**Kick-off memo: hovering flapper for the flight-control group**

Our university group studies how small craft hover on wings that clap in pairs. It needs a flyer to crash, mend and fly again. The product is a four-winged hovering flapper that stands upright on its tail. We'll build 10 a year.

Targets:

- **Size:** it must pass a test-cage hatch 260 mm wide and 240 mm high with its wings at any angle.
- **Mass:** at most 26 g ready to fly, so that it's safe near people.
- **Supply:** one 3.7 V lithium cell, at most 5.5 W in hover, for 0.08 h. Our chargers have BT2.0 connectors, and the cell must plug straight into them.
- **Lift:** at least a tenth more than its weight with the cell at 3.7 V.
- **Control:** steerable in pitch, roll and yaw by 2.4 GHz radio, with at least 2.5 mN·m in pitch at hover.
- **Landing:** it stands unaided on a level floor. Touching down on one foot first mustn't damage the steering.
- **Repair:** a torn wing can be changed without taking its drive apart.
- **Safety:** one person can cut the power by hand, without tools.
- **Environment:** still indoor air, 15 to 30 °C. No payload.
- **Cost:** at most 1,300 dollars a craft for materials, bought parts and outside work.

We have the usual means of a small robotics maker. There is a workshop for fine turning, milling, sheet work and composites, with several kinds of printer. Outside firms do moulding, casting, photo-etching, gear cutting, springs, laser work, plating, film and foam cutting, and circuit boards. Catalogue motors, fasteners and stock sections are all open to us.

Please bring a layout with its mass and lift sums first. If those don't close, nothing else matters.

**Design reasoning**

**1. What hover asks for**

5.5 W for 0.08 h is 0.44 Wh, or 119 mAh at 3.7 V. Using 80% of the charge, that needs a 150 mAh cell. With its protection board it weighs 4.2 g. Two flapping motors (3.2 g) and three steering motors (4.0 g) bring the bought core to 11.4 g. I aim at 22 g in all, so structure, gears, wings and electronics share about 10.6 g.

Load cases:

- Each wing carries 0.2 N of air and inertia at 70% of its length, half-way between lift and drag, at 24 beats a second.
- The craft, 0.22 N, comes down on one foot.

**2. Two drives, one for each pair**

One central motor would save a gearbox, but left and right would then beat alike, and roll would need another mechanism. Two motors give roll by unequal speed. Each drive carries a front and a rear wing, geared together so that they open and shut as mirror images.

**3. Steering by swinging the drives**

Tail fins alone are the light alternative. The downwash under a 235 mm disc reaches about 2.9 m/s, or 5 Pa. Two fins of 29 cm² together give about 15 mN at 0.1 m, so 1.5 mN·m, which is short of 2.5.

Instead, each drive swings about a vertical post 11 mm from the mast. The lift acts 57 mm out from the post (68 mm x mean cosine 0.705 + 9.5). A swing of 13° moves it 13 mm, and 0.216 N x 13 mm gives 2.8 mN·m of pitch about the mast. With the cell close behind the mast, though, the centre of mass would lie an estimated 2.3 mm behind it. The drives and their wings, about 9 g centred 11 mm out from the posts, also take it about 1 mm along as they swing. Swung back, they would then give only 0.216 N x (13 - 2.3 - 1) mm = 2.1 mN·m, which is too little. So the 4.2 g cell sits 12 mm further forward, with its middle 8 mm in front of the mast's axis. That shifts the centre of mass by 4.2 g x 12 mm / 22 g = 2.3 mm, on to the mast, and leaves 0.216 N x (13 - 1) mm = 2.6 mN·m both ways. Opposite swings give yaw.

At 13° and full stroke, the left and right tips stand 28 mm apart before play and bending. At 20° only 3 mm would be left, so a fork on each drive stops it at 13°.

The actuator is a 6 mm geared stepper. It is rated at 7 mN·m and gives 4.2 at the 60% pulsing that keeps it cool. The need is estimated at 3.5. The drive's hub turns on the post below and the shaft runs in an eye above, so the gearbox takes torque only.

**4. From 31,000 rpm to 80° of wing**

- **Reduction.** 22.5 beats a second need about 7.5 mN·m at the crank. A 6 x 14 coreless motor gives 0.5 mN·m at 0.8 A. Two 9:43 stages give 22.8:1, and with 80% efficiency that makes 9.1 mN·m. One stage of that ratio would need a 62 mm wheel.
- **Stroke.** A crank of 2.85 mm throw rocks a 7.2 mm lever through 47°, and a 24:14 gear pair makes that 80°. Rocking a lever through 80° directly would let the angle between link and lever fall to about 48°; here it stays above 65°. The link carries about 5 N.
- **Materials.** Wheels and bushes are acetal. The motor pinion is nylon and the second pinion is steel, so unlike materials mesh in both stages. The twin wing pinions do run acetal on acetal. Crankshaft and rocker axle are hard-anodised 7075, a third of steel's weight.

**5. Wings that twist by themselves**

Each wing is 97 mm from pivot to tip, with a chord of 55 mm falling to 27.5 mm. Filling the 260 mm hatch would allow 109 mm. For equal lift, crank torque would rise to about 8.4 mN·m and leave 8% in hand in place of 21%.

The leading edge is 1 x 0.5 mm carbon tube. Where it leaves the arm it sees 0.2 N x 62 mm / 0.092 mm³ = 135 MPa. The film is 12 µm polyester with two carbon ribs. It is cut 18° too wide, so that it comes taut at 45° of twist either way. No pitch actuator is needed.

**6. A mast instead of a shell**

A 1.5 x 1 mm carbon tube carries everything. Two 1 mm posts run through head frame, board carrier and crossbar and set their angle. The cell hangs in front of the mast under the crossbar, taped against a printed spacer whose lip keeps it from sliding up. The board, with processor and radio, stands in front on foam, which shields its inertial sensor from the beat.

**7. A tail that gives way**

The four-finned tail is the stand, and it tilts ±20° to trim sideways drift. Contact on the foot farther from its hinge puts 0.216 N x 56 mm = 12 mN·m on that hinge before any impact, which is already the stepper's peak. A silicone sleeve therefore slips at about 8 mN·m, until the hub meets a fixed stop.

**8. Power and wires**

The cell's BT2.0 plug stands free at the back, as isolator and charging connector. A 5 A fuse protects the board. Stepper wires are stranded 36 AWG, and those of the two drives' steppers loop over the head. The left bundle is tacked to its drive, to swing ahead of the wing.

**9. How ten a year are made**

- **Frames, nodes, arms, feet and the cell's spacer:** PA12, powder printed, with the working bores drilled or reamed afterwards. There are twelve printed forms. Mould tools at even 2,000 dollars each would exceed a year's whole budget.
- **Bearing plates:** milled phenolic laminate, one form for both sides.
- **Gears:** hobbed. One wheel serves all four places.
- **Bushes, shafts and collars:** turned.
- **Levers and films:** laser-cut.
- **Bought:** motors, steppers, cell, connectors, screws, steel capillary tube, carbon rod and tube.

**10. Assembly and service**

1. Press in the bushes and size their bores; bond the dowels, using the plate as jig. Press the pinions on the motors and the first wheels on their shafts.
2. Rivet link to crank and lever, build the linkage on the plate, and press on the second wheel from below.
3. Glue in the motor, drop in the intermediate shaft, grease, close the plate, then fit axle and screws.
4. Set the mast pieces dry in a squaring jig. Add drives, steppers and posts, then glue.
5. Fit arms and collars, then films and root spars. Glue the root links where the spars hang straight, and tape the root hems.
6. Build the tail on its own, slide it into its bracket, and fit its stepper from behind.
7. Mate the plugs on the board's back, stick the board on and glue in the cell's socket. Glue the spacer to the mast's front, square under the crossbar, and tape the cell against it. Push in the plugs at the board's sides, and the cell's plug last.

To change a wing, peel the hem and pull off the root spar and collar; the wing lifts out with its arm and pinion. Grease is renewed every ten flights.

**11. Check against the brief**

| Target | Verdict |
|---|---|
| 260 mm wide | Met: 236 mm at the widest wing angle |
| 240 mm high | Met: 210 mm, or 226 mm with the tail fully tilted |
| 26 g | Met by calculation: 22 g of pieces, about 23 g with wires and glue |
| 3.7 V, 5.5 W | To be tested: about 1.43 A, 5.3 W |
| 0.08 h | To be tested: 120 mAh / 1.43 A = 0.084 h |
| A tenth of spare lift | To be tested: about 27 g estimated at 3.7 V |
| Three axes by 2.4 GHz radio, 2.5 mN·m pitch | Pitch not yet shown: the 2.6 both ways rests on an estimated centre of mass, and is to be measured; radio and flight to be tested |
| Stands; one-foot landing | Stands on four feet: the lines joining them run 38 mm (54 x 0.707) from the mast, where the centre of mass lies; slip torque and drops on each foot to be tested |
| Wing change | Met |
| Power cut by hand; BT2.0 | Met |
| Still air, 15 to 30 °C | To be tested |
| 1,300 dollars | Not costed, and to be priced before release; untooled printing, shared wheels and plates, and stock carbon serve it |

Trade-offs I accept:

- Spare lift shrinks to about 6% at 3.5 V, and hover ends near 3.35 V.
- Acetal bushes depend on their grease.
- The motor pinion is held by its press fit alone.

Still open:

- Pitch control is by calculation only 4% over the target, and it hangs on where the centre of mass lies. Before release a craft must be balanced and its pitch moment measured each way.
- Yaw is weak, about 0.7 mN·m. How much the craft needs must still be worked out.
- At full swing and stroke, twisted trailing corners can brush each other. With the left drive fully forward, slack film can graze its wires. The film's corners must be cut back and the left bundle led clear of them, and the lift then reckoned again.

design.py (build123d, millimetres) builds the pieces and their assembly, and ends with product, the parts list, where each made piece names the folder of its shop programs. Its other words: bodies: what moves as one, the first standing still; joins: how the copies of a body hold; joints: a tree, each at 0 in the pose drawn; stops: copies that meet at the end of a range; loops: pins that close a linkage; couples: gears, screws, belts and cables; cables: drawn only; order: each copy with the way it comes from, and how far; show: about six seconds of the product at work; bends: pressed aside as the other moves; yearly: how many are made in a year; spec: the ratings, loads, sizes and flows of such a product; drives: what moves each axis; balances: it walks, flies, swims or balances. Part 1 of 2:

FILE: design.py
"""Four-wing hovering flapper: two geared drives that swing on a carbon mast, over a steerable cross tail."""

from math import acos, atan2, cos, degrees, dist, radians, remainder, sin, sqrt, tan

from build123d import *


UP = (Align.CENTER, Align.CENTER, Align.MIN)
DOWN = (Align.CENTER, Align.CENTER, Align.MAX)


def polar(radius, angle, centre=(0, 0)):
    return (centre[0] + radius * cos(radians(angle)), centre[1] + radius * sin(radians(angle)))


def bearing(a, b):
    return degrees(atan2(b[1] - a[1], b[0] - a[0]))


def meshed(turn, teeth, other_teeth, direction):
    """How far a gear is turned when it meshes with one that is turned by turn, and lies in that direction from it."""
    return direction + 180 + 180 / other_teeth - (turn - direction) * teeth / other_teeth


# Fits and walls
PLAY = 0.05  # running fits and glue gaps, on the diameter
PUSH = 0.05  # a plastic collar or pinion that is pushed on a tube, rod or shaft, on the diameter
ANODISE = 0.025  # hard anodising of this thickness adds as much to a diameter, so aluminium journals are turned under size
SEAT_PLAY = 0.1  # glue gap in a drilled seat over 3 mm, on the diameter
AS_PRINTED = 0.3  # the least gap that a sintered face leaves unmachined
END_PLAY = 0.05
WALL = 0.8
MILLED_R = 0.9  # inside corners of milled pieces
LEAD_IN, FINE_LEAD_IN, FINE_BORE = 0.3, 0.15, 2.5  # a bore under 2.5 takes the fine one, and its pin brings the rest

# Pultruded carbon rod and tube
MAST_D, ROD_D, ROOT_SPAR_D, FIN_ROD_D, RIB_D = 1.5, 1.0, 0.7, 0.6, 0.4
MAST_BORE, EDGE_BORE = 1.0, 0.5  # mast and leading edges are tube
MAST_FOOT, MAST_TOP = 60.5, 210
ROD_FOOT = 94  # lower ends of the posts and root spars
SLEEVE_D = MAST_D + 2 * WALL

# Head frame
POST_X = 11
HEAD_Z, HEAD_H, HEAD_T = 167.7, 3.5, 1.8
STRUT_X, BRACE_W, BRACE_T = 6.8, 1.1, 1.7
UPPER_CROSS_Z, LOWER_CROSS_Z, EYE_Z = 163.8, 153.5, 149.6
EYE_D, EYE_H = 2.8, 1.8
RING_FLOOR = 1.5
THRUST_Z, THRUST_H = 161.8, 1.5  # the eye under each stepper: it carries the shaft beside the drive's hub, and takes the lift
HANGER_Y, HANGER_T = 2.7, 1.2  # that eye hangs from its ring behind the shaft

# Geared stepper, 6 mm. What it steers has a bearing of its own, so that the gearbox takes torque only
STEPPER_D, STEPPER_L = 6, 14.6
STEPPER_NOSE_D, STEPPER_NOSE_L = 5, 4
STEPPER_SHAFT_D, STEPPER_SHAFT_L, STEPPER_FLAT = 2, 6, 0.6
STEPPER_Z = HEAD_Z + RING_FLOOR - STEPPER_NOSE_L
SHAFT_BORE = STEPPER_SHAFT_D + 0.03
KEY_PLAY, KEY_L, KEY_TURN = 0.01, 2.5, -90  # the broached socket for the shaft's flat, which faces aft so that the round bears the wings' moment
STEER = 13  # each way to a stop; at full stroke, with all play and bending, left and right tips then stay over 8 apart
PRONG_R, PRONG_W, PRONG_H = 5, 1.2, 2  # the fork that stops a drive on the head frame's strut

# Coreless motor, 6 x 14: it stands up through the frame's floor against a lip, close under the first wheel
MOTOR_D, MOTOR_L, MOTOR_SHAFT_D, MOTOR_SHAFT_L, MOTOR_BOSS_H = 6, 14, 0.8, 3, 0.2
MOTOR_Z, MOTOR_PLAY, SEAT_SLIT = 1.4, 0.03, 0.6  # warm nylon grips no can, so it is glued; the glue wicks in by the seat's slits

# Reduction: two stages of 9 to 43, 23:1; the pinions are shifted clear of undercut, and topped to a land of 0.1
MODULE, PINION_TEETH, WHEEL_TEETH, SHIFT, PINION_TIP_D = 0.3, 9, 43, 0.5, 3.5
BACKLASH = 0.03
STAGE = WHEEL_TEETH / PINION_TEETH
CENTRES = MODULE * (PINION_TEETH + WHEEL_TEETH) / 2
WHEEL_W, MOTOR_PINION_W = 1.2, 2.0
PIVOT_D, JOURNAL_D, NECK_D, PIVOT_TIP = 1.2, 2.0, 1.4, 0.2
SQUARE, SQUARE_D, SQUARE_PRESS = 1.4, 1.8, 0.03  # the wheels' seats, across flats and corners
BARB_D, BARB_L = 1.94, 0.4
WHEEL_HUB_R, WHEEL_RIM_R, SPOKE_W, SPOKES = 1.7, 5.1, 1.0, 4

# Stroke: the rocking gear steps up 24 to 14; each wing sweeps 80 degrees, and each pair opens 160
STROKE_MODULE, ROCKER_TEETH, WING_TEETH, STROKE_W = 0.4, 24, 14, 2.4
STEP_UP = ROCKER_TEETH / WING_TEETH
THROW, ROCKER_ARM, LINK_L = 2.85, 7.2, 18.4  # a lever longer than the gear's radius keeps the link to 5 N, and beside the gears
STROKE = 80
WING_ANGLE = 24
WEB_T, WEB_W = 0.76, 2.6  # the crank's web and the rocker's lever
ROCKER_HUB_D, ROCKER_HUB_H = 3.1, 0.25
LEVER_DOWEL_R, LEVER_DOWEL_TURN, LEVER_DOWEL_L = 2.9, 45, 3
LINK_T, LINK_W, LINK_EYE_D = 1.2, 2.0, 3.0
PIN_D, PIN_HEAD_D, HEAD_THICK = 1.4, 2.2, 0.3
PIN_FREE = LINK_T + 4 * END_PLAY
RIVET_D, RIVET_BORE, RIVET_HOLLOW, ROLLED_D, ROLLED_H = 1.0, 0.6, 0.3, 1.4, 0.15
AXLE_D, AXLE_HEAD_D, AXLE_HEAD_T, AXLE_SLOT = 2.0, 3.8, 0.6, 0.794  # the head reaches over the lever, and keeps it on its dowels
AXLE_BEVEL_H, AXLE_BEVEL_W = 0.4, 0.7  # the front wing's arm passes over this bevel
AXLE_THREAD, AXLE_PITCH, AXLE_THREAD_L, NUT_AF, NUT_H = 1.6, 0.35, 2.8, 3.2, 1.3
LUG_D, LUG_H, LUG_R, NUT_PLAY = 5, 2.8, 1.9, 0.2  # the rounded lug under the axle holds its nut in a slot from behind
DOWEL_D, DOWEL_L, DOWEL_R = 0.6, 5, 1.4
PIVOT_BORE = 0.8  # a wing's pivot is steel capillary tube, with the root spar inside

# Plan of the right drive, from its post
PIVOT_X, PIVOT_Y = 9.5, STROKE_MODULE * WING_TEETH / 2
POST_AT, FRONT_PIVOT, REAR_PIVOT = (0, 0), (PIVOT_X, -PIVOT_Y), (PIVOT_X, PIVOT_Y)
MOTOR_AT = (5, 5.7)
IDLER_AT = polar(CENTRES, 90, MOTOR_AT)
CRANK_AT = polar(CENTRES, -17, IDLER_AT)
ROCKER_AT = polar(STROKE_MODULE * (ROCKER_TEETH + WING_TEETH) / 2, -45, FRONT_PIVOT)
SCREWS_AT = [(5.4, -5.8), (10.9, 19.7)]
LID_DOWELS_AT, LID_DOWEL_D, LID_DOWEL_L = [(17.4, 0.2), (13.5, 19.5)], 1.2, 4
DOWEL_SEAT = LID_DOWEL_D + PLAY
RETAINER_BAR_W, RETAINER_RIM = 1.5, 0.9
PINION_WAY_D, FLOOR_BAR_W = 4.2, 2

# Levels of a drive, from the underside of its floor
DECK_Z = 157.5
FLOOR_T, CASE_H, RETAINER_T = 1.0, 5.0, 0.8
BOSS_R, HUB_D = 1.7, 4.0
SEAT_H = 3.2
BUSH_D, CRANK_BUSH_D, BUSH_PRESS = 2.0, 3.0, 0.03
FLANGE_T, FLANGE_LIP = 0.25, 0.3
CRANK_FLANGE_T, CRANK_BUSH_L = 0.4, 1.1
COLLAR_D, COLLAR_H, COLLAR_SEAT = 2.4, 2.6, 1.4
RETAINER_TOP = CASE_H + RETAINER_T
SHAFT_FOOT = 0.1
SHOULDER_Z = FLOOR_T + FLANGE_T + AS_PRINTED / 2
MOTOR_PINION_Z, FIRST_WHEEL_Z, SECOND_WHEEL_Z = 1.75, 1.8, 3.35
IDLER_TOP = CASE_H - FLANGE_T - AS_PRINTED / 2
STROKE_Z = RETAINER_TOP + FLANGE_T + END_PLAY
STROKE_TOP = STROKE_Z + STROKE_W
CRANK_Z = RETAINER_TOP + CRANK_FLANGE_T + END_PLAY
CRANK_TOP = CRANK_Z + WEB_T
LINK_Z = (CRANK_TOP + STROKE_TOP - LINK_T) / 2
ROCKER_TOP = STROKE_TOP + WEB_T + END_PLAY
AXLE_L = ROCKER_TOP + END_PLAY - RETAINER_TOP
AXLE_SHANK_L = RETAINER_TOP + NUT_H + 2 * AXLE_PITCH
LID_DOWEL_Z = RETAINER_TOP + WALL - LID_DOWEL_L
COLLAR_TOP = -FLANGE_T - END_PLAY
HUB_TOP = THRUST_Z - DECK_Z - END_PLAY
HUB_FOOT = EYE_Z + EYE_H / 2 + AS_PRINTED - DECK_Z
SCREW_D, SCREW_L, SCREW_PILOT, SCREW_HOLE = 1.0, 3, 0.8, 1.2
SCREW_HEAD_D, SCREW_HEAD_H = 1.9, 0.83

# Wing, from its pivot at the height of the leading edge
EDGE_Z = 168.8
WING_L, ROOT_CHORD, TIP_CHORD = 97, 55, 27.5
RIB_FORK, RIB_FOOT = 48, 43
RIB_HEAD = 1.2  # the bare film above the ribs is their hinge, wide enough for their heads to clear the spar at full twist
CHORD_RIB = ((RIB_FORK, -RIB_HEAD), (RIB_FOOT, -ROOT_CHORD))
TIP_RIB = ((RIB_FORK + 0.3, -RIB_HEAD - 0.3), (WING_L - 0.5, -TIP_CHORD))
PATCH_D, PATCH_T = 3, 0.06
PATCH_AT = (RIB_FORK + 0.6, -RIB_HEAD - PATCH_D / 2)
NOTCH_DEPTH, NOTCH = 16, [(21.5, -13), (23.5, -9), (23.5, 0)]
SLACK = 18  # the film is cut 18 degrees wider than its spars stand: it comes taut between root spar and chord rib when the ribs have swung 45 either way
FILM_T, FILM_WRAP = 0.012, 270
FILM_R = ROD_D / 2 + 0.02
SPAR_AXES = FILM_T + FILM_R  # over the film's underside
HEM_T, HEM_EDGE, HEM_PINCH, HEM_W = 0.06, 0.5, 1.0, 3.0  # from the root spar's axis: where the film ends, where the tape closes on it, where the tape ends
TUCK_X = HEM_W + 0.5
ARM_RISE = EDGE_Z - DECK_Z - STROKE_TOP
ARM_L, ARM_W, ARM_KNEE = 5.8, 2.0, 3.8
HEEL_R, HEEL_STEP = 2.1, 0.6  # the foot of the arm's heel is stepped back, clear of the other wing's pinion
SOCKET_D = ROD_D + 2 * WALL
SPAR_TOP = EDGE_Z + SOCKET_D / 2
PIVOT_L = SPAR_TOP - DECK_Z - COLLAR_TOP + COLLAR_SEAT
BINDING_AT, BINDING_L, BINDING_D = 15.5, 4.5, 2.8
WRAP = [(-4.1, 16.0, 18.8, 1.2), (-3.3, 15.3, 19.6, 2.2), (-1.8, 15.2, 20.2, 2.9), (-0.4, 15.8, 21.3, 3.4), (1.2, 16.1, 21.9, 3.2), (2.5, 17.2, 22.0, 2.4), (3.4, 18.8, 21.5, 1.2)]  # height, from, to, thickness; it swings outside the link's eye
PITCH = 45  # passive twist of the ribs, each way
ROOT_LINK_Z = {1: 111.7, -1: 107}  # each is glued on its post last, where both its spars hang straight with the drive at neutral
ROOT_LINK_T, ROOT_LINK_W, ROOT_EYE = 1.8, 1.4, 0.85  # the eye lets a spar lean 4 degrees

# Board and cell
BOARD_W, BOARD_H, BOARD_T, BOARD_Z, BOARD_Y = 34, 19, 0.8, 134.5, -7
SIDE_PITCH, SIDE_SOCKET_L, SIDE_SOCKET_H, SIDE_MOUTH_X = 1.0, 4.25, 2.9, 16.2  # JST SH, side entry, on the board's face
STEPPER_WAYS, COIL_WAYS, COIL_SOCKET_Y = 6, 2, 2.9  # one socket at the right edge, with two ways empty; at the left edge one for each coil
PLUG_NOSE_L = 3
MOTOR_SOCKET_AT, TAIL_SOCKET_AT = (13.6, 0.5), (-4.2, -6.3)  # JST ACH 1.2, on its back
PIGTAIL_AT, PIGTAIL_PITCH, PIGTAIL_D = (2.1, -7.8), 2.2, 0.9  # two 26 AWG wires, soldered through the board
FLAT_SOCKET_L, FLAT_SOCKET_H, FLAT_PITCH = 4.3, 1.4, 1.2
PLUG_PROUD, PLUG_GRIP = 1.3, 0.03
AERIAL_AT = (13.5, 7.7)
PAD_T, PAD_W, PAD_LEG, PAD_RAIL, PAD_PROUD, PAD_FOOT = 2, 34, 7, 3.5, 1.3, -3
CARRIER_W, CARRIER_RIB_T, CARRIER_RIB_Z = 20, 1.2, 7.9
STRAND_D, LEAD_D = 0.35, 0.85  # a stepper's wire, and four of them together
LEAD_SLEEVE_D, LEAD_SLEEVE_BORE, LEAD_SLEEVE_L = 2.4, 1.8, 8
CROSSBAR_Z, CROSSBAR_T, CROSSBAR_W, CROSSBAR_CONE = 103, 1.2, 2.6, 4
CELL_W, CELL_T, CELL_L, CELL_R, CELL_TOP = 10, 6.5, 31, 1.5, 99.4
TAB_W, TAB_T, TAB_L = 8.8, 5, 4.2
CELL_Y = TAB_Y = -8  # so far in front of the mast, the cell balances the motors behind it
CELL_SOCKET, CELL_SOCKET_Y, CELL_PINS = (6, 3, 6), 3.4, 2  # BT2.0, behind the crossbar with its mouth to the rear
CELL_PLUG_NOSE, CELL_PLUG_L, CRADLE_T = 4.5, 7, 1.2
TAPE_W, TAPE_T, TAPE_Z = 18, 0.1, 73

# Tail
TAIL_AT, TAIL_STEER = (2.4, 60.2), 20  # x and z of its hinge, and its swing each way to a stop
BRACKET_W, BRACKET_CORNER, BRACKET_R = 8.5, 1.2, (STEPPER_D + SEAT_PLAY) / 2 + WALL
BRACKET_FACE, BRACKET_WALL, BRACKET_T = -SLEEVE_D / 2, SLEEVE_D / 2, 3  # its front wall holds the mast
CUP_BORE, CUP_D = STEPPER_NOSE_D + 0.03, STEPPER_NOSE_D + 2 * WALL
SPINE_W, NOTCH_R = 1.8, STEPPER_SHAFT_D / 2 + 1.2
CLUTCH_BORE, CLUTCH_L, CLUTCH_SQUEEZE = 3, 2, 0.2  # silicone tube between shaft and hub: it slips at about 8 N mm, under the gearbox's peak
TAIL_HUB_Y = BRACKET_WALL + AS_PRINTED / 2
TAIL_CUP_FLOOR = TAIL_HUB_Y + CLUTCH_L
TAIL_NOSE_Y = TAIL_CUP_FLOOR + AS_PRINTED
RING_FACE = TAIL_NOSE_Y + STEPPER_NOSE_L - WALL
TAIL_CUP_Y = RING_FACE - AS_PRINTED
FIN, BASE_Z = 54, 1.1
APEX_Z = BASE_Z + FIN
SPINE_ANGLE = bearing(TAIL_AT, (0, APEX_Z))
NODE_D = FIN_ROD_D + 2 * WALL
APEX_L, APEX_SKIN, APEX_FOOT = 3.2, 0.85, 3  # the cone at the apex: along a stay, over a stay's axis, and down the keel
STAY_START, BASE_START, BASE_SHORT = 1.6, 1.2, 1.8
KEEL_FOOT, KEEL_TOP = 1.8, 54.9
FIN_FILM_T = 0.025
FIN_FILM = [(0.6, 5), (4, BASE_Z - FIN_ROD_D / 2), (FIN - 5, BASE_Z - FIN_ROD_D / 2), (FIN - 5, 2.6), (FIN - 2.6, 4.1), (2.6, APEX_Z - 2.2), (0.6, APEX_Z - 4.2)]

ROCKER_MID = bearing(ROCKER_AT, CRANK_AT) - degrees(acos(sqrt(ROCKER_ARM**2 - THROW**2) / dist(ROCKER_AT, CRANK_AT)))
ROCKER_ANGLE = ROCKER_MID - (STROKE / 2 - WING_ANGLE) / STEP_UP
ROCKER_PIN_AT = polar(ROCKER_ARM, ROCKER_ANGLE, ROCKER_AT)
REACH = dist(CRANK_AT, ROCKER_PIN_AT)
CRANK_ANGLE = bearing(CRANK_AT, ROCKER_PIN_AT) + degrees(acos((REACH**2 + THROW**2 - LINK_L**2) / (2 * REACH * THROW)))
CRANK_PIN_AT = polar(THROW, CRANK_ANGLE, CRANK_AT)
DOWEL_CLOCK = 90 / WING_TEETH  # a quarter of a pitch, so that two like pinions mesh with their arms at equal angles
PINION_TURN = {-1: 180 - WING_ANGLE - DOWEL_CLOCK, 1: 180 + WING_ANGLE - DOWEL_CLOCK}
ROCKER_CLOCK = remainder(ROCKER_ANGLE - meshed(PINION_TURN[-1], WING_TEETH, ROCKER_TEETH, bearing(FRONT_PIVOT, ROCKER_AT)), 360 / ROCKER_TEETH)
LEVER_DOWELS = [polar(LEVER_DOWEL_R, way * LEVER_DOWEL_TURN) for way in (-1, 1)]
LEVER_EYE = polar(ROCKER_ARM, ROCKER_CLOCK)
IDLER_TURN = meshed(CRANK_ANGLE, WHEEL_TEETH, PINION_TEETH, bearing(CRANK_AT, IDLER_AT))
MOTOR_TURN = meshed(IDLER_TURN, WHEEL_TEETH, PINION_TEETH, bearing(IDLER_AT, MOTOR_AT))


# ---------------------------------------------------------------- sketches


def tip_diameter(module, teeth, shift=0):
    return module * (teeth + 2 + 2 * shift)


def gear_outline(module, teeth, shift=0, topped=None):
    """Involute teeth of 20 degrees, the first on +X; topped: a smaller outside diameter."""
    pressure = radians(20)
    base = module * teeth / 2 * cos(pressure)
    full = tip_diameter(module, teeth, shift)
    tip, root = (topped or full) / 2, full / 2 - 2.25 * module
    thick = module * (radians(90) + 2 * shift * tan(pressure)) - BACKLASH

    def half(radius):
        roll = acos(min(1, base / radius))
        return degrees(thick / (module * teeth) + tan(pressure) - pressure - tan(roll) + roll)

    start = max(base, root)
    flank = (start, 0.55 * start + 0.45 * tip, tip)
    with BuildSketch() as outline:
        with BuildLine():
            for k in range(teeth):
                mid, pitch = k * 360 / teeth, 360 / teeth
                for way in (-1, 1):
                    ThreePointArc(*[polar(r, mid + way * half(r)) for r in flank])
                    if root < start:
                        Line(polar(root, mid + way * half(start)), polar(start, mid + way * half(start)))
                ThreePointArc(polar(tip, mid - half(tip)), polar(tip, mid), polar(tip, mid + half(tip)))
                ThreePointArc(polar(root, mid + half(start)), polar(root, mid + pitch / 2), polar(root, mid + pitch - half(start)))
        make_face()
    return outline.sketch


def bars(width, *pairs):
    """Round-ended bars, each between a pair of points."""
    with BuildSketch() as sketch:
        for a, b in pairs:
            with Locations(((a[0] + b[0]) / 2, (a[1] + b[1]) / 2)):
                SlotCenterToCenter(dist(a, b), width, rotation=bearing(a, b))
    return sketch.sketch


def grown(points, radius):
    """A polygon, widened all round by radius."""
    with BuildSketch() as sketch:
        Polygon(*points, align=None)
        offset(amount=radius)
    return sketch.sketch


def flatted(diameter, flat, more=0):
    """A circle with a flat toward -X, both wider by more."""
    with BuildSketch() as sketch:
        Circle((diameter + more) / 2)
        with Locations((-flat - more / 2, 0)):
            Rectangle(diameter, 2 * diameter, align=(Align.MAX, Align.CENTER), mode=Mode.SUBTRACT)
    return sketch.sketch


def squared(across, corners):
    """A square whose corners are turned off."""
    with BuildSketch() as sketch:
        Rectangle(across, across)
        Circle(corners / 2, mode=Mode.INTERSECT)
    return sketch.sketch


def lead_in(diameter):
    return FINE_LEAD_IN if diameter < FINE_BORE else LEAD_IN


def mouth(diameter):
    """The lead-in of a bore that opens toward +Z at the origin."""
    size = lead_in(diameter)
    return Solid.make_cone(diameter / 2, diameter / 2 + size, size, Plane((0, 0, -size)))


def under(at, z):
    """The place of a mouth that opens downward."""
    return Location((*at, z), (180, 0, 0))


# ---------------------------------------------------------------- mast and head


def make_rod(diameter, length, bore=0):
    """Rod or tube; its ends are dressed on a stone."""
    with BuildPart() as rod:
        Cylinder(diameter / 2, length, align=UP)
        chamfer(rod.edges().filter_by(Plane.XY), diameter / 8)
        if bore:
            Hole(bore / 2)
    return rod.part


def make_head_frame():
    """Two stepper rings on a braced truss, with an eye above and one below each drive; the origin is on the mast, under the top bar."""
    upper, lower, eye, thrust = UPPER_CROSS_Z - HEAD_Z, LOWER_CROSS_Z - HEAD_Z, EYE_Z - HEAD_Z, THRUST_Z - HEAD_Z
    strut_foot = lower + (lower - eye) * STRUT_X / POST_X
    posts = [(-POST_X, 0), (POST_X, 0)]
    with BuildPart() as frame:
        with BuildSketch():
            Rectangle(2 * POST_X, HEAD_T)
            with Locations(*posts):
                Circle(STEPPER_D / 2 + WALL)
        extrude(amount=HEAD_H)
        with BuildSketch(Plane.XZ):
            for s in (-1, 1):
                add(bars(BRACE_W, ((s * STRUT_X, 0.2), (s * STRUT_X, strut_foot)), ((s * STRUT_X, 0.2), (-s * STRUT_X, 2 * upper - 0.2)), ((s * STRUT_X, strut_foot), (-s * POST_X, eye))))
        extrude(amount=BRACE_T / 2, both=True)
        with BuildSketch(Plane.XY.offset(thrust)):
            with Locations((-(POST_X + STRUT_X) / 2, 0), ((POST_X + STRUT_X) / 2, 0)):
                Rectangle(POST_X - STRUT_X, BRACE_T)
            with Locations(*posts):
                Circle(HUB_D / 2)
                Rectangle(HEAD_T, HANGER_Y, align=(Align.CENTER, Align.MIN))
                Circle(SHAFT_BORE / 2, mode=Mode.SUBTRACT)
        extrude(amount=THRUST_H)
        with BuildSketch(Plane.XY.offset(thrust)):
            with Locations(*[(x, HANGER_Y) for x, _ in posts]):
                Rectangle(HEAD_T, HANGER_T, align=(Align.CENTER, Align.MIN))
        extrude(amount=RING_FLOOR - thrust)
        with Locations(*[(x, y, thrust + THRUST_H) for x, y in posts]):
            add(mouth(SHAFT_BORE), mode=Mode.SUBTRACT)
        with Locations((0, 0, HEAD_H)):
            Cylinder(SLEEVE_D / 2, HEAD_H - upper + 1.3, align=DOWN)
        with Locations((0, 0, lower)):
            Cylinder(SLEEVE_D / 2, EYE_H)
        with Locations(*[(x, y, eye) for x, y in posts]):
            Cylinder(EYE_D / 2, EYE_H)
            Cylinder((ROD_D + PLAY) / 2, EYE_H, mode=Mode.SUBTRACT)
        with Locations(*[(x, y, eye + EYE_H / 2) for x, y in posts]):
            Cylinder(EYE_D / 2 + 0.3, EYE_H, align=UP, mode=Mode.SUBTRACT)
        with Locations(*[(x, y, HEAD_H) for x, y in posts]):
            Cylinder((STEPPER_D + SEAT_PLAY) / 2, HEAD_H - RING_FLOOR, align=DOWN, mode=Mode.SUBTRACT)
            Cylinder((STEPPER_NOSE_D + AS_PRINTED) / 2, HEAD_H + 0.5, align=DOWN, mode=Mode.SUBTRACT)
            add(mouth(STEPPER_D + SEAT_PLAY), mode=Mode.SUBTRACT)
        with Locations((0, 0, HEAD_H)):
            Hole((MAST_D + PLAY) / 2)
            add(mouth(MAST_D + PLAY), mode=Mode.SUBTRACT)
    return frame.part


def make_crossbar():
    """Ties the feet of both posts to the mast; the cell's spacer butts against its block, and the cell's socket lies in the cradle behind."""
    foot, block_h = CELL_TOP - CROSSBAR_Z, CROSSBAR_Z - CELL_TOP - 0.3
    front, cradle_w = SLEEVE_D / 2 + AS_PRINTED, CELL_SOCKET[0] + SEAT_PLAY
    with BuildPart() as bar:
        Box(2 * POST_X, CROSSBAR_W, CROSSBAR_T)
        with Locations((-POST_X, 0), (POST_X, 0)):
            Cylinder(EYE_D / 2, CROSSBAR_T)
            Hole((ROD_D + PLAY) / 2)
        with BuildSketch(Plane.XY.offset(foot)):
            RectangleRounded(CELL_W, 2 * front, 0.6)
            RectangleRounded(cradle_w + 2 * WALL, CELL_SOCKET_Y + CELL_SOCKET[2], 0.6, align=(Align.CENTER, Align.MIN))
        extrude(amount=block_h)
        with BuildSketch(Plane.XY.offset(foot + CRADLE_T)):
            with Locations((0, front)):
                Rectangle(cradle_w - 2 * WALL, CELL_T, align=(Align.CENTER, Align.MIN))
            with Locations((0, CELL_SOCKET_Y)):
                Rectangle(cradle_w, CELL_T, align=(Align.CENTER, Align.MIN))
        extrude(amount=block_h, mode=Mode.SUBTRACT)
        with Locations((0, 0, -CROSSBAR_T / 2)):
            Cone(SLEEVE_D / 2 + 0.25, SLEEVE_D / 2 - 0.2, CROSSBAR_CONE + CROSSBAR_T / 2, align=UP)
        Hole((MAST_D + PLAY) / 2)
    return bar.part


def make_cell_spacer():
    """Holds the cell off the mast's front, under a lip. Its groove is dressed with abrasive paper on a rod, and glued to the mast. The origin is on the mast, level with the cell's top."""
    face, width = CELL_Y + CELL_T / 2, CELL_W - 2 * CELL_R
    with BuildPart() as spacer:
        with BuildSketch():
            with Locations((0, face)):
                Rectangle(width, WALL, align=(Align.CENTER, Align.MIN))
                Rectangle(2 * WALL, -face - MAST_D / 4, align=(Align.CENTER, Align.MIN))
            Circle((MAST_D + PLAY) / 2, mode=Mode.SUBTRACT)
        extrude(amount=TAPE_Z - CELL_TOP)
        with Locations((0, face + WALL, 0)):
            Box(width, 4 * WALL, WALL, align=(Align.CENTER, Align.MAX, Align.MIN))
    return spacer.part


def pad_outline(width, leg, top):
    """A T that lies behind the board's top edge and down its middle."""
    with BuildSketch() as tee:
        with Locations((0, top)):
            Rectangle(width, top - BOARD_H / 2 - PAD_PROUD + PAD_RAIL, align=(Align.CENTER, Align.MAX))
            Rectangle(leg, top - PAD_FOOT, align=(Align.CENTER, Align.MAX))
        fillet(tee.vertices(), 0.6)
    return tee.sketch


def make_board_carrier():
    """Behind the board; both posts pass through its rib and clock it"""
    face, posts = -(BOARD_Y + PAD_T), [(-POST_X, 0), (POST_X, 0)]
    with BuildPart() as carrier:
        with BuildSketch(Plane.XZ.offset(face)):
            add(pad_outline(CARRIER_W, PAD_LEG, BOARD_H / 2))
        extrude(amount=-WALL)
        with BuildSketch(Plane.XY.offset(PAD_FOOT), Plane.XY.offset(BOARD_H / 2 - SLEEVE_D)):
            Circle(SLEEVE_D / 2)
            Rectangle(3 * WALL, face, align=(Align.CENTER, Align.MAX))
        extrude(amount=SLEEVE_D)
        with BuildSketch(Plane.XY.offset(CARRIER_RIB_Z)):
            add(bars(CARRIER_RIB_T, posts, *[(at, (at[0] / 2, CARRIER_RIB_T / 2 + 0.2 - face)) for at in posts]))
            with Locations(*posts):
                Circle(EYE_D / 2)
                Circle((ROD_D + PLAY) / 2, mode=Mode.SUBTRACT)
        extrude(amount=CARRIER_RIB_T)
        Hole((MAST_D + PLAY) / 2)
    return carrier.part


def make_board_pad():
    with BuildPart() as pad:
        extrude(pad_outline(PAD_W, PAD_LEG, BOARD_H / 2 + PAD_PROUD), PAD_T)
    return pad.part


def make_control_board():
    with BuildPart() as board:
        with BuildSketch():
            RectangleRounded(BOARD_W, BOARD_H, 1)
        extrude(amount=BOARD_T)
    return board.part


# ---------------------------------------------------------------- drive


def make_right_drive_frame():
    """A walled cell that carries the front wing's pivot, and an open floor behind it for the rear one and the reduction; the origin is on the post, under the floor."""
    (front_screw, rear_screw), (side_dowel, rear_dowel) = SCREWS_AT, LID_DOWELS_AT
    cell = [POST_AT, front_screw, ROCKER_AT, side_dowel]
    bearings = [IDLER_AT, CRANK_AT, FRONT_PIVOT, REAR_PIVOT]
    with BuildPart() as frame:
        with BuildSketch():
            add(bars(FLOOR_BAR_W, (POST_AT, MOTOR_AT), (MOTOR_AT, IDLER_AT), (IDLER_AT, CRANK_AT), (IDLER_AT, rear_screw), (CRANK_AT, rear_dowel), (CRANK_AT, side_dowel),
                     (CRANK_AT, REAR_PIVOT), (REAR_PIVOT, FRONT_PIVOT), (FRONT_PIVOT, ROCKER_AT), (FRONT_PIVOT, front_screw)))
            with Locations(*bearings):
                Circle(BUSH_D / 2 + FLOOR_T)
        extrude(amount=FLOOR_T)
        with BuildSketch():
            add(bars(WALL, *zip(cell, cell[1:] + cell[:1])))
            add(bars(LID_DOWEL_D + 2 * WALL, (rear_screw, rear_dowel)))
            with Locations(ROCKER_AT, side_dowel):
                Circle(BOSS_R)
            with Locations(front_screw):
                Circle(SCREW_D / 2 + WALL)
        extrude(amount=CASE_H)
        with Locations((0, 0, HUB_TOP - 0.5)):
            Cylinder(HUB_D / 2 + 0.5, CASE_H, align=UP, mode=Mode.SUBTRACT)
        # Motor seat, and its lip beside the first wheel
        extrude(bars(2 * WALL, (POST_AT, MOTOR_AT)), -SEAT_H)
        with Locations((*MOTOR_AT, -SEAT_H)):
            Cylinder(MOTOR_D / 2 + WALL, SEAT_H + MOTOR_Z + WALL, align=UP)
            Box(MOTOR_D + 2 * WALL + AS_PRINTED, SEAT_SLIT, SEAT_H, align=UP, mode=Mode.SUBTRACT)
            Hole(PINION_WAY_D / 2)
        with Locations((*IDLER_AT, FLOOR_T)):
            Cylinder(tip_diameter(MODULE, WHEEL_TEETH, -SHIFT) / 2 + 0.5, CASE_H, align=UP, mode=Mode.SUBTRACT)
        with Locations((*MOTOR_AT, MOTOR_Z)):
            Cylinder((MOTOR_D + MOTOR_PLAY) / 2, MOTOR_Z + SEAT_H, align=DOWN, mode=Mode.SUBTRACT)
        with Locations(under(MOTOR_AT, -SEAT_H)):
            add(mouth(MOTOR_D + MOTOR_PLAY), mode=Mode.SUBTRACT)
        # Lug under the rocker's axle
        with BuildSketch(Plane((*ROCKER_AT, FLOOR_T), (1, 0, 0), (0, -1, 0))) as lug:
            Rectangle(LUG_D / 2, FLOOR_T + LUG_H, align=(Align.MIN, Align.MAX))
            fillet(lug.vertices().group_by(Axis.Y)[0].sort_by(Axis.X)[-1], LUG_R)
        revolve(axis=Axis((*ROCKER_AT, 0), (0, 0, 1)))
        with BuildSketch():
            with Locations(ROCKER_AT):
                RegularPolygon((NUT_AF + NUT_PLAY) / 2, 6, major_radius=False, rotation=90)
                Rectangle(NUT_AF + NUT_PLAY, LUG_D / 2, align=(Align.CENTER, Align.MIN))
        extrude(amount=-NUT_H - NUT_PLAY, mode=Mode.SUBTRACT)
        # Hub: its foot turns on the post, its top is keyed on the stepper's shaft and takes the lift against the head frame's eye
        with BuildSketch(Plane.XZ):
            Polygon((0, HUB_FOOT), (EYE_D / 2 - LEAD_IN, HUB_FOOT), (EYE_D / 2, HUB_FOOT + LEAD_IN), (EYE_D / 2, -SEAT_H), (HUB_D / 2, -SEAT_H), (HUB_D / 2, HUB_TOP - LEAD_IN),
                    (HUB_D / 2 - LEAD_IN, HUB_TOP), (0, HUB_TOP), align=None)
        revolve(axis=Axis.Z)
        with BuildSketch():
            for way in (-1, 1):
                with Locations(Rot(0, 0, -way * STEER) * Pos(-1, way * (BRACE_T + PRONG_W) / 2)):
                    Rectangle(PRONG_R - 1, PRONG_W, align=(Align.MAX, Align.CENTER))
        extrude(amount=PRONG_H)
        with BuildSketch(Plane.XY.offset(HUB_TOP)):
            add(flatted(STEPPER_SHAFT_D, STEPPER_FLAT, KEY_PLAY), rotation=KEY_TURN)
        extrude(amount=-KEY_L, mode=Mode.SUBTRACT)
        with Locations((0, 0, HUB_TOP)):
            Cone(STEPPER_FLAT, STEPPER_SHAFT_D / 2 + FINE_LEAD_IN, STEPPER_SHAFT_D / 2 + FINE_LEAD_IN - STEPPER_FLAT, align=DOWN, mode=Mode.SUBTRACT)
        with Locations((0, 0, HUB_TOP - KEY_L)):
            Cylinder(STEPPER_SHAFT_D / 2 + AS_PRINTED / 2, 2 * AS_PRINTED, align=DOWN, mode=Mode.SUBTRACT)
        Cylinder((ROD_D + PLAY) / 2, -HUB_FOOT, align=DOWN, mode=Mode.SUBTRACT)
        # Bush seats, and the holes for the retainer's dowels and screws and for the rocker's axle
        with Locations(*bearings):
            Cylinder(BUSH_D / 2, FLOOR_T, align=UP, mode=Mode.SUBTRACT)
        with Locations((*IDLER_AT, FLOOR_T), (*CRANK_AT, FLOOR_T), under(FRONT_PIVOT, 0), under(REAR_PIVOT, 0)):
            add(mouth(BUSH_D), mode=Mode.SUBTRACT)
        with Locations(*[(*at, LID_DOWEL_Z) for at in LID_DOWELS_AT]):
            Cylinder(DOWEL_SEAT / 2, LID_DOWEL_L, align=UP, mode=Mode.SUBTRACT)
        with Locations(*SCREWS_AT):
            Hole(SCREW_PILOT / 2)
        with Locations(ROCKER_AT):
            Hole((AXLE_THREAD + PLAY) / 2)
    return frame.part


def make_left_drive_frame():
    with BuildPart() as frame:
        add(make_right_drive_frame())
        mirror(about=Plane.YZ, mode=Mode.REPLACE)
    return frame.part


RETAINER_HOLES = {BUSH_D: [IDLER_AT, FRONT_PIVOT, REAR_PIVOT], CRANK_BUSH_D: [CRANK_AT], SCREW_HOLE: SCREWS_AT, AXLE_THREAD: [ROCKER_AT], LID_DOWEL_D: LID_DOWELS_AT}


def make_retainer():
    """Upper bearing plate: a truss from seat to seat, located by two dowels."""
    (front_screw, rear_screw), (side_dowel, rear_dowel) = SCREWS_AT, LID_DOWELS_AT
    rim = [front_screw, ROCKER_AT, side_dowel, CRANK_AT, rear_dowel, rear_screw, IDLER_AT, REAR_PIVOT, FRONT_PIVOT]
    bays = [[FRONT_PIVOT, ROCKER_AT, side_dowel], [FRONT_PIVOT, side_dowel, REAR_PIVOT], [REAR_PIVOT, side_dowel, CRANK_AT], [REAR_PIVOT, CRANK_AT, IDLER_AT],
            [IDLER_AT, CRANK_AT, rear_dowel, rear_screw]]
    with BuildPart() as plate:
        with BuildSketch():
            add(grown(rim, RETAINER_BAR_W / 2))
            for bay in bays:
                add(grown(bay, -RETAINER_BAR_W / 2), mode=Mode.SUBTRACT)
            for diameter, places in RETAINER_HOLES.items():
                with Locations(*places):
                    Circle(diameter / 2 + RETAINER_RIM)
            offset(amount=MILLED_R)
            offset(amount=-MILLED_R)
            for diameter, places in RETAINER_HOLES.items():
                with Locations(*places):
                    Circle(diameter / 2, mode=Mode.SUBTRACT)
        extrude(amount=RETAINER_T)
        with Locations(*[place for at in LID_DOWELS_AT for place in (Pos(*at, RETAINER_T), under(at, 0))]):
            add(mouth(LID_DOWEL_D), mode=Mode.SUBTRACT)
    return plate.part


def make_bush(outer=BUSH_D, shaft=PIVOT_D, length=RETAINER_T, flange=FLANGE_T):
    """The flange's seat lies on z = 0, the shank above it. The shaft comes in at the flange, whose chamfer also keeps the grease."""
    with BuildPart() as bush:
        Cylinder((outer + BUSH_PRESS) / 2, length, align=UP)
        chamfer(bush.edges().group_by(Axis.Z)[-1], 0.1)
        Cylinder(outer / 2 + FLANGE_LIP, flange, align=DOWN)
        Hole((shaft + PLAY) / 2)
        with Locations(under(POST_AT, -flange)):
            add(mouth(shaft + PLAY), mode=Mode.SUBTRACT)
    return bush.part


def make_crank_bush():
    return make_bush(CRANK_BUSH_D, JOURNAL_D, CRANK_BUSH_L, CRANK_FLANGE_T)


def make_spar_collar():
    """Pushed on a wing's pivot as far as its shoulder, it takes the lift under the frame's floor; its neck grips the root spar. Its top lies on z = 0."""
    with BuildPart() as collar:
        Cylinder(COLLAR_D / 2, COLLAR_H, align=DOWN)
        Cylinder((PIVOT_D - PUSH) / 2, COLLAR_SEAT, align=DOWN, mode=Mode.SUBTRACT)
        Hole((ROOT_SPAR_D - PUSH) / 2)
        add(mouth(PIVOT_D - PUSH), mode=Mode.SUBTRACT)
    return collar.part


def make_motor_pinion():
    """Pressed on the motor's plain shaft, down to a feeler on the can's boss, while the motor's rear end stands on an anvil."""
    with BuildPart() as pinion:
        extrude(gear_outline(MODULE, PINION_TEETH, SHIFT, PINION_TIP_D), MOTOR_PINION_W)
        Hole((MOTOR_SHAFT_D - PUSH) / 2)
    return pinion.part


def wheel_windows():
    """Between hub, rim and spokes"""
    with BuildSketch() as windows:
        Circle(WHEEL_RIM_R)
        Circle(WHEEL_HUB_R, mode=Mode.SUBTRACT)
        with PolarLocations(WHEEL_RIM_R, SPOKES):
            Rectangle(2 * WHEEL_RIM_R, SPOKE_W, mode=Mode.SUBTRACT)
        fillet(windows.vertices(), MILLED_R)
    return windows.sketch


def make_reduction_wheel():
    with BuildPart() as wheel:
        extrude(gear_outline(MODULE, WHEEL_TEETH, -SHIFT), WHEEL_W)
        extrude(squared(SQUARE, SQUARE_D), WHEEL_W, mode=Mode.SUBTRACT)
        extrude(wheel_windows(), WHEEL_W, mode=Mode.SUBTRACT)
    return wheel.part


def make_idler_shaft():
    """Two pivots, a square seat for the first wheel, and the second pinion cut on the shaft."""
    with BuildPart() as shaft:
        with Locations((0, 0, SHAFT_FOOT)):
            Cylinder(PIVOT_D / 2, RETAINER_TOP - SHAFT_FOOT, align=UP)
        chamfer(shaft.edges().filter_by(Plane.XY), PIVOT_TIP)
        with BuildSketch(Plane.XY.offset(SHOULDER_Z)):
            add(squared(SQUARE + SQUARE_PRESS, SQUARE_D + SQUARE_PRESS))
        extrude(amount=FIRST_WHEEL_Z + WHEEL_W - SHOULDER_Z)
        with BuildSketch(Plane.XY.offset(FIRST_WHEEL_Z + WHEEL_W)):
            add(gear_outline(MODULE, PINION_TEETH, SHIFT, PINION_TIP_D))
        extrude(amount=IDLER_TOP - FIRST_WHEEL_Z - WHEEL_W)
    return shaft.part


def crank_web():
    return bars(WEB_W, ((0, 0), (THROW, 0)))


def make_crankshaft():
    """Pivot, neck, a square seat whose corners are barbed under the second wheel, journal and web."""
    barb, seat_top = SECOND_WHEEL_Z - BARB_L, SECOND_WHEEL_Z + WHEEL_W
    steps = [(PIVOT_D - ANODISE, SHAFT_FOOT, SHOULDER_Z), (NECK_D, SHOULDER_Z, barb), (SQUARE_D + SQUARE_PRESS, SECOND_WHEEL_Z, seat_top), (JOURNAL_D - ANODISE, seat_top, CRANK_Z)]
    with BuildPart() as shaft:
        with Locations((0, 0, barb)):
            Cone(NECK_D / 2, BARB_D / 2, BARB_L, align=UP)
        for diameter, low, high in steps:
            with Locations((0, 0, low)):
                Cylinder(diameter / 2, high - low, align=UP)
        chamfer(shaft.edges().group_by(Axis.Z)[0], PIVOT_TIP)
        with BuildSketch(Plane.XY.offset(barb)):
            Circle(JOURNAL_D)
            Rectangle(SQUARE + SQUARE_PRESS, SQUARE + SQUARE_PRESS, mode=Mode.SUBTRACT)
        extrude(amount=seat_top - barb, mode=Mode.SUBTRACT)
        with BuildSketch(Plane.XY.offset(CRANK_Z)):
            add(crank_web())
            with Locations((THROW, 0)):
                Circle(RIVET_D / 2, mode=Mode.SUBTRACT)
        extrude(amount=WEB_T)
    return shaft.part


def make_link():
    with BuildPart() as link:
        with BuildSketch() as outline:
            Rectangle(LINK_L, LINK_W, align=(Align.MIN, Align.CENTER))
            with Locations((0, 0), (LINK_L, 0)):
                Circle(LINK_EYE_D / 2)
            fillet([v for v in outline.vertices() if abs(abs(v.Y) - LINK_W / 2) < 1e-6], 1.5)
        extrude(amount=LINK_T)
        with Locations((0, 0), (LINK_L, 0)):
            Hole((PIN_D + PLAY) / 2)
    return link.part


def make_link_pin(rolled_d=ROLLED_D, rolled_h=ROLLED_H):
    """A shouldered semi-tubular rivet as set: the link turns on its journal, its shoulder lies on z = 0, and its hollow end is rolled over behind the web or lever."""
    with BuildPart() as pin:
        with Locations((0, 0, PIN_FREE)):
            Cylinder(PIN_HEAD_D / 2, HEAD_THICK, align=UP)
        Cylinder(PIN_D / 2, PIN_FREE, align=UP)
        Cylinder(RIVET_D / 2, WEB_T, align=DOWN)
        with Locations((0, 0, -WEB_T)):
            Cylinder(rolled_d / 2, rolled_h, align=DOWN)
        with Locations((0, 0, RIVET_HOLLOW - WEB_T)):
            Cylinder(RIVET_BORE / 2, RIVET_HOLLOW + rolled_h, align=DOWN, mode=Mode.SUBTRACT)
    return pin.part


def make_rocker_axle():
    """A slotted shoulder screw. The shoulder lies on z = 0; the plain shank fits retainer and frame, which a nut clamps against it."""
    with BuildPart() as axle:
        Cylinder(AXLE_THREAD / 2, AXLE_SHANK_L, align=DOWN)
        chamfer(axle.edges().group_by(Axis.Z)[0], PIVOT_TIP)
        Cylinder((AXLE_D - ANODISE) / 2, AXLE_L, align=UP)
        with Locations((0, 0, AXLE_L)):
            Cylinder(AXLE_HEAD_D / 2, AXLE_HEAD_T - AXLE_BEVEL_H, align=UP)
        with Locations((0, 0, AXLE_L + AXLE_HEAD_T)):
            Cone(AXLE_HEAD_D / 2, AXLE_HEAD_D / 2 - AXLE_BEVEL_W, AXLE_BEVEL_H, align=DOWN)
            Box(AXLE_HEAD_D, AXLE_SLOT, AXLE_HEAD_T / 2, align=DOWN, mode=Mode.SUBTRACT)
    return axle.part


def make_rocking_gear():
    """Its upper hub pilots the lever, and two dowels drive it; they are bonded in with the lever as their jig. The teeth stand on z = 0."""
    with BuildPart() as gear:
        extrude(gear_outline(STROKE_MODULE, ROCKER_TEETH), STROKE_W)
        with Locations((0, 0, -ROCKER_HUB_H)):
            Cylinder(ROCKER_HUB_D / 2, ROCKER_HUB_H + ROCKER_TOP - STROKE_Z, align=UP)
        Hole((AXLE_D + PLAY) / 2)
        with Locations((0, 0, ROCKER_TOP - STROKE_Z)):
            add(mouth(AXLE_D + PLAY), mode=Mode.SUBTRACT)
        with Locations(*LEVER_DOWELS):
            Hole((LID_DOWEL_D + PLAY) / 2)
    return gear.part


def lever_outline():
    corners = [(-1.1, -0.9), LEVER_DOWELS[0], LEVER_EYE, LEVER_DOWELS[1], (-1.1, 0.9)]
    return grown(corners, WEB_W / 2)


def make_rocker_lever():
    """Lies on the rocking gear, under the axle's head; the left one is turned over."""
    with BuildPart() as lever:
        extrude(lever_outline(), WEB_T)
        Hole((ROCKER_HUB_D + SEAT_PLAY) / 2)
        with Locations(*LEVER_DOWELS):
            Hole(LID_DOWEL_D / 2)
        with Locations(LEVER_EYE):
            Hole(RIVET_D / 2)
    return lever.part


def make_wing_pinion():
    """Shut in between its bush and the arm, snug on the pivot and keyed by the dowel."""
    with BuildPart() as pinion:
        extrude(gear_outline(STROKE_MODULE, WING_TEETH), STROKE_W / 2, both=True)
        Hole(PIVOT_D / 2)
        with Locations(polar(DOWEL_R, DOWEL_CLOCK)):
            Hole(DOWEL_D / 2)
    return pinion.part

def make_root_link():
    """Glued on a post, it holds the feet of both root spars still while their drive swings, so that they lean."""
    with BuildPart() as link:
        with BuildSketch():
            add(bars(ROOT_LINK_W, ((0, 0), FRONT_PIVOT), ((0, 0), REAR_PIVOT), (FRONT_PIVOT, REAR_PIVOT)))
            Circle(EYE_D / 2)
            with Locations(FRONT_PIVOT, REAR_PIVOT):
                Circle(ROOT_EYE / 2 + WALL)
        extrude(amount=ROOT_LINK_T / 2, both=True)
        Hole((ROD_D + PLAY) / 2)
        with Locations(FRONT_PIVOT, REAR_PIVOT):
            Hole(ROOT_EYE / 2)
    return link.part


# ---------------------------------------------------------------- wing


def make_wing_arm():
    """A short knee on its pinion, with the dowel behind the pivot. The leading edge runs in as far as the pivot, so that carbon takes the wing's moment."""
    with BuildPart() as arm:
        with BuildSketch():
            Circle(PIVOT_D / 2 + WALL + PLAY)
            add(bars(DOWEL_D + 2 * WALL, ((-DOWEL_R, 0), (0, 0))))
        extrude(amount=SPAR_TOP - DECK_Z - STROKE_TOP)
        with BuildSketch():
            Circle(ARM_KNEE)
            Circle(HEEL_R, mode=Mode.SUBTRACT)
        extrude(amount=HEEL_STEP, mode=Mode.SUBTRACT)
        with BuildSketch(Plane.XZ):
            Polygon((0, AS_PRINTED), (SOCKET_D / 2, AS_PRINTED), (ARM_KNEE, ARM_RISE - WALL), (ARM_KNEE, ARM_RISE), (0, ARM_RISE), align=None)
        extrude(amount=ARM_W / 2, both=True)
        with Locations(Location((ARM_L, 0, ARM_RISE), (0, 90, 0))):
            Cylinder(SOCKET_D / 2, ARM_L - PIVOT_D / 2, align=DOWN)
            Cylinder((ROD_D + PLAY) / 2, ARM_L, align=DOWN, mode=Mode.SUBTRACT)
            add(mouth(ROD_D + PLAY), mode=Mode.SUBTRACT)
        Hole((PIVOT_D + PLAY) / 2)
        with Locations((-DOWEL_R, 0)):
            Hole((DOWEL_D + PLAY) / 2)
    return arm.part


TUCK_R = 0.03  # to the film's middle
TUCK_FOLDS = [[(TUCK_X + drop * tan(radians(turn)), -drop) for drop in (NOTCH_DEPTH, ROOT_CHORD)] for turn in (0, SLACK / 2)]
FILM_ROOT = [(HEM_EDGE, -NOTCH_DEPTH), (HEM_EDGE, -ROOT_CHORD)]
FILM_PANELS = [[*TUCK_FOLDS[0], (RIB_FOOT, -ROOT_CHORD), (WING_L, -TIP_CHORD), (WING_L, 0), *NOTCH[::-1]], [*TUCK_FOLDS[0], *TUCK_FOLDS[1][::-1]], [*FILM_ROOT, *TUCK_FOLDS[1][::-1]]]


def make_wing_film():
    """Lies in XY. A sleeve is glued round the leading edge (along X); the root edge (along Y) ends inside the hem."""
    with BuildPart() as film:
        for layer, panel in enumerate(FILM_PANELS):
            with BuildSketch(Plane.XY.offset(2 * layer * TUCK_R)):
                Polygon(*panel, align=None)
            extrude(amount=FILM_T)
        revolve(film.faces().sort_by(Axis.Y)[-1], Axis((0, 0, SPAR_AXES), (1, 0, 0)), FILM_WRAP)
        for layer, (top, foot) in enumerate(TUCK_FOLDS):
            low = 2 * layer * TUCK_R
            edge = Face(Wire.make_polygon([(*top, low), (*foot, low), (*foot, low + FILM_T), (*top, low + FILM_T)]))
            revolve(edge, Axis((*top, low + FILM_T / 2 + TUCK_R), (Vector(top) - Vector(foot)) * (-1) ** layer), 180)
    return film.part


def make_root_hem():
    """Tape, folded round the root spar and stuck to it and to both faces of the film: a closed hem over the whole root edge. Z runs down the spar."""
    film = (HEM_EDGE, 4 * TUCK_R - SPAR_AXES)
    with BuildSketch() as spar:
        Circle((ROOT_SPAR_D + PLAY) / 2)
        with Locations(film):
            Rectangle(HEM_PINCH - HEM_EDGE, FILM_T, align=(Align.MIN, Align.MIN))
    with BuildSketch() as inside:
        make_hull(spar.edges())
        with Locations(film):
            Rectangle(HEM_W - HEM_EDGE, FILM_T, align=(Align.MIN, Align.MIN))
    with BuildPart() as hem:
        with BuildSketch():
            add(inside.sketch)
            offset(amount=HEM_T, kind=Kind.INTERSECTION)
            add(inside.sketch, mode=Mode.SUBTRACT)
            with Locations((HEM_W, 0)):
                Rectangle(HEM_W, HEM_W, align=(Align.MIN, Align.CENTER), mode=Mode.SUBTRACT)
        extrude(amount=ROOT_CHORD - NOTCH_DEPTH)
    return hem.part


def along_rib(ends):
    """In the film's frame: Z runs from the rib's head to its foot."""
    return Location((*ends[0], FILM_T + RIB_D / 2), (0, 0, bearing(*ends))) * Rot(0, 90, 0)


def make_rib_patch():
    """The brown dot at the fork: tape pressed down over the heads of both ribs, in the film's frame."""
    with BuildPart() as patch:
        with Locations(along_rib(CHORD_RIB), along_rib(TIP_RIB)):
            Box(RIB_D + 2 * PATCH_T, RIB_D + 2 * PATCH_T, 2 * PATCH_D, align=UP)
        with Locations((*PATCH_AT, FILM_T)):
            Cylinder(PATCH_D / 2, PATCH_T, align=UP)
            Cylinder(PATCH_D / 2, RIB_D + PATCH_T, align=UP, mode=Mode.INTERSECT)
        with Locations(along_rib(CHORD_RIB), along_rib(TIP_RIB)):
            Box(RIB_D, RIB_D, 2 * PATCH_D, align=UP, mode=Mode.SUBTRACT)
    return patch.part


def make_spar_wrap():
    """Black tape, wound aslant on the right front leading edge and pinched flat above and below it; in the wing's frame."""
    with BuildPart() as wrap:
        for z, start, end, thick in WRAP:
            with BuildSketch(Plane.XY.offset(z)):
                with Locations(((start + end) / 2, 0)):
                    RectangleRounded(end - start, thick, 0.4 * thick)
        loft()
        with Locations(Rot(0, 90, 0)):
            Cylinder((ROD_D + PLAY) / 2, WING_L, align=UP, mode=Mode.SUBTRACT)
    return wrap.part


# ---------------------------------------------------------------- tail


def make_tail_bracket():
    """A small block. Its front wall ends the mast and carries the tip of the stepper's shaft, and the flanks of its notch stop the tail; two bars over the hub's cup
    lead back to the stepper's ring. The origin is on the stepper's axis, beside the mast."""
    flanks = [polar(reach, SPINE_ANGLE + way * TAIL_STEER, polar(SPINE_W / 2, SPINE_ANGLE + way * (TAIL_STEER + 90))) for way, reach in ((-1, 1), (-1, 9), (1, 9), (1, 1))]
    back = RING_FACE + BRACKET_T
    with BuildPart() as bracket:
        with BuildSketch(Plane.XZ.offset(-BRACKET_FACE)):
            RectangleRounded(BRACKET_W, 2 * BRACKET_R, BRACKET_CORNER)
            Polygon(*flanks, align=None, mode=Mode.SUBTRACT)
            Circle(NOTCH_R)
        extrude(amount=BRACKET_FACE - BRACKET_WALL)
        with BuildSketch(Plane.XZ.offset(-BRACKET_WALL)):
            RectangleRounded(BRACKET_W, 2 * BRACKET_R, BRACKET_CORNER)
            Circle(CUP_D / 2 + AS_PRINTED, mode=Mode.SUBTRACT)
            Rectangle(HUB_D, 2 * BRACKET_R, mode=Mode.SUBTRACT)
            with Locations((0, WALL)):
                Rectangle(BRACKET_W, BRACKET_W, align=(Align.CENTER, Align.MAX), mode=Mode.SUBTRACT)
        extrude(amount=BRACKET_WALL - RING_FACE)
        with BuildSketch(Plane.XZ.offset(-RING_FACE)):
            RectangleRounded(BRACKET_W, 2 * BRACKET_R, BRACKET_CORNER)
            Rectangle(BRACKET_W, BRACKET_W, align=(Align.CENTER, Align.MAX), mode=Mode.SUBTRACT)
            Circle(BRACKET_R)
        extrude(amount=-BRACKET_T)
        with Locations((-TAIL_AT[0], 0, BRACKET_R)):
            Cylinder((MAST_D + PLAY) / 2, TAIL_AT[1] + BRACKET_R - MAST_FOOT, align=DOWN, mode=Mode.SUBTRACT)
            add(mouth(MAST_D + PLAY), mode=Mode.SUBTRACT)
        with Locations(Location((0, back, 0), (-90, 0, 0))):
            Cylinder((STEPPER_D + SEAT_PLAY) / 2, BRACKET_T - WALL, align=DOWN, mode=Mode.SUBTRACT)
            Cylinder((STEPPER_NOSE_D + AS_PRINTED) / 2, BRACKET_T, align=DOWN, mode=Mode.SUBTRACT)
            Hole(SHAFT_BORE / 2)
            add(mouth(STEPPER_D + SEAT_PLAY), mode=Mode.SUBTRACT)
        with Locations(Location((0, BRACKET_WALL, 0), (-90, 0, 0))):
            add(mouth(SHAFT_BORE), mode=Mode.SUBTRACT)
    return bracket.part


TAIL_SHAFT = (TAIL_AT[0], TAIL_AT[1] - APEX_Z)


def make_tail_hub():
    """A cup on the stepper's nose, shut in behind the bracket's wall; a spine that swings in the wall's notch; and a small cone that takes keel and stays. The origin is the fins' apex."""
    stays = [Rot(0, 0, turn) * Rot(0, 135, 0) for turn in (0, 90, 180, 270)]
    rim = polar(APEX_SKIN, 45, polar(APEX_L, -45))
    with BuildPart() as hub:
        with BuildSketch(Plane.XZ):
            Polygon((0, -APEX_FOOT), (APEX_L * sqrt(2) - APEX_FOOT, -APEX_FOOT), rim, (0, APEX_SKIN * sqrt(2)), align=None)
        revolve(axis=Axis.Z)
        with BuildSketch(Plane.XZ.offset(SPINE_W / 2)):
            add(bars(SPINE_W, ((0, 0), TAIL_SHAFT)))
            with Locations(TAIL_SHAFT):
                Circle(NOTCH_R + AS_PRINTED, mode=Mode.SUBTRACT)
        extrude(amount=-SPINE_W / 2 - TAIL_HUB_Y)
        with BuildSketch(Plane.XZ.offset(-TAIL_HUB_Y)):
            add(bars(SPINE_W, ((0, 0), TAIL_SHAFT)))
        extrude(amount=-CLUTCH_L)
        with Locations(Location((TAIL_SHAFT[0], TAIL_CUP_Y, TAIL_SHAFT[1]), (-90, 0, 0))):
            Cylinder(CUP_D / 2, TAIL_CUP_Y - TAIL_CUP_FLOOR + WALL, align=DOWN)
            Cylinder(CLUTCH_BORE / 2 + WALL, TAIL_CUP_Y - TAIL_HUB_Y, align=DOWN)
            Cylinder(CUP_BORE / 2, TAIL_CUP_Y - TAIL_CUP_FLOOR, align=DOWN, mode=Mode.SUBTRACT)
            Cylinder(CLUTCH_BORE / 2, TAIL_CUP_Y - TAIL_HUB_Y, align=DOWN, mode=Mode.SUBTRACT)
            add(mouth(CUP_BORE), mode=Mode.SUBTRACT)
        with Locations(Location((TAIL_SHAFT[0], TAIL_HUB_Y, TAIL_SHAFT[1]), (90, 0, 0))):
            add(mouth(CLUTCH_BORE), mode=Mode.SUBTRACT)
        with Locations(*stays):
            with Locations((0, 0, STAY_START)):
                Cylinder((FIN_ROD_D + PLAY) / 2, APEX_L, align=UP, mode=Mode.SUBTRACT)
        with Locations((0, 0, KEEL_TOP - APEX_Z)):
            Cylinder((ROD_D + PLAY) / 2, APEX_FOOT, align=DOWN, mode=Mode.SUBTRACT)
    return hub.part


KEEL_NODE_R, KEEL_NODE_H = 3.4, 4.2


def make_keel_node():
    with BuildPart() as node:
        with BuildSketch():
            Rectangle(2 * KEEL_NODE_R, NODE_D)
            Rectangle(NODE_D, 2 * KEEL_NODE_R)
        extrude(amount=2 * BASE_Z)
        Cylinder(SOCKET_D / 2, KEEL_NODE_H, align=UP)
        with Locations((0, 0, KEEL_FOOT)):
            Cylinder((ROD_D + PLAY) / 2, KEEL_NODE_H, align=UP, mode=Mode.SUBTRACT)
        with PolarLocations(BASE_START, 4):
            with Locations(Location((0, 0, BASE_Z), (0, 90, 0))):
                Cylinder((FIN_ROD_D + PLAY) / 2, KEEL_NODE_R, align=UP, mode=Mode.SUBTRACT)
    return node.part


FOOT_HEEL, FOOT_TOE, FOOT_NECK = 4.5, 2, 2.8


def make_foot():
    """Joins a stay to its base rod; their axes meet over the origin."""
    neck = polar(FOOT_NECK, 135, (0, BASE_Z))
    with BuildPart() as foot:
        with BuildSketch(Plane.XZ):
            Polygon((-FOOT_HEEL, 0), (FOOT_TOE, 0), (FOOT_TOE, 0.65), polar(NODE_D / 2, 45, neck), polar(NODE_D / 2, 225, neck), (-FOOT_HEEL, 2 * BASE_Z), align=None)
        extrude(amount=NODE_D / 2, both=True)
        with Locations(Location((0, 0, BASE_Z), (0, -45, 0))):
            Hole((FIN_ROD_D + PLAY) / 2)
        with Locations(Location((-BASE_SHORT, 0, BASE_Z), (0, -90, 0))):
            Cylinder((FIN_ROD_D + PLAY) / 2, FOOT_HEEL, align=UP, mode=Mode.SUBTRACT)
    return foot.part


def make_fin_film():
    with BuildPart() as film:
        with BuildSketch():
            Polygon(*FIN_FILM, align=None)
        extrude(amount=FIN_FILM_T)
    return film.part


# ---------------------------------------------------------------- bought parts


def make_motor_can():
    """The front face lies on z = 0."""
    with BuildPart() as can:
        Cylinder(MOTOR_D / 2, MOTOR_L, align=DOWN)
        fillet(can.edges().group_by(Axis.Z)[-1], 0.4)
        Cylinder(1.1, MOTOR_BOSS_H, align=UP)
        with Locations((0, 0, -MOTOR_L)):
            Cylinder(MOTOR_D / 2 - 0.5, 0.8, mode=Mode.SUBTRACT)
        with Locations((0, 0, MOTOR_BOSS_H)):
            Hole(MOTOR_SHAFT_D / 2 + 0.03, MOTOR_L - 1.5)
    return can.part


def make_motor_shaft():
    with BuildPart() as shaft:
        with Locations((0, 0, MOTOR_SHAFT_L)):
            Cylinder(MOTOR_SHAFT_D / 2, MOTOR_SHAFT_L + MOTOR_L - 3, align=DOWN)
        chamfer(shaft.edges().group_by(Axis.Z)[-1], 0.1)
    return shaft.part
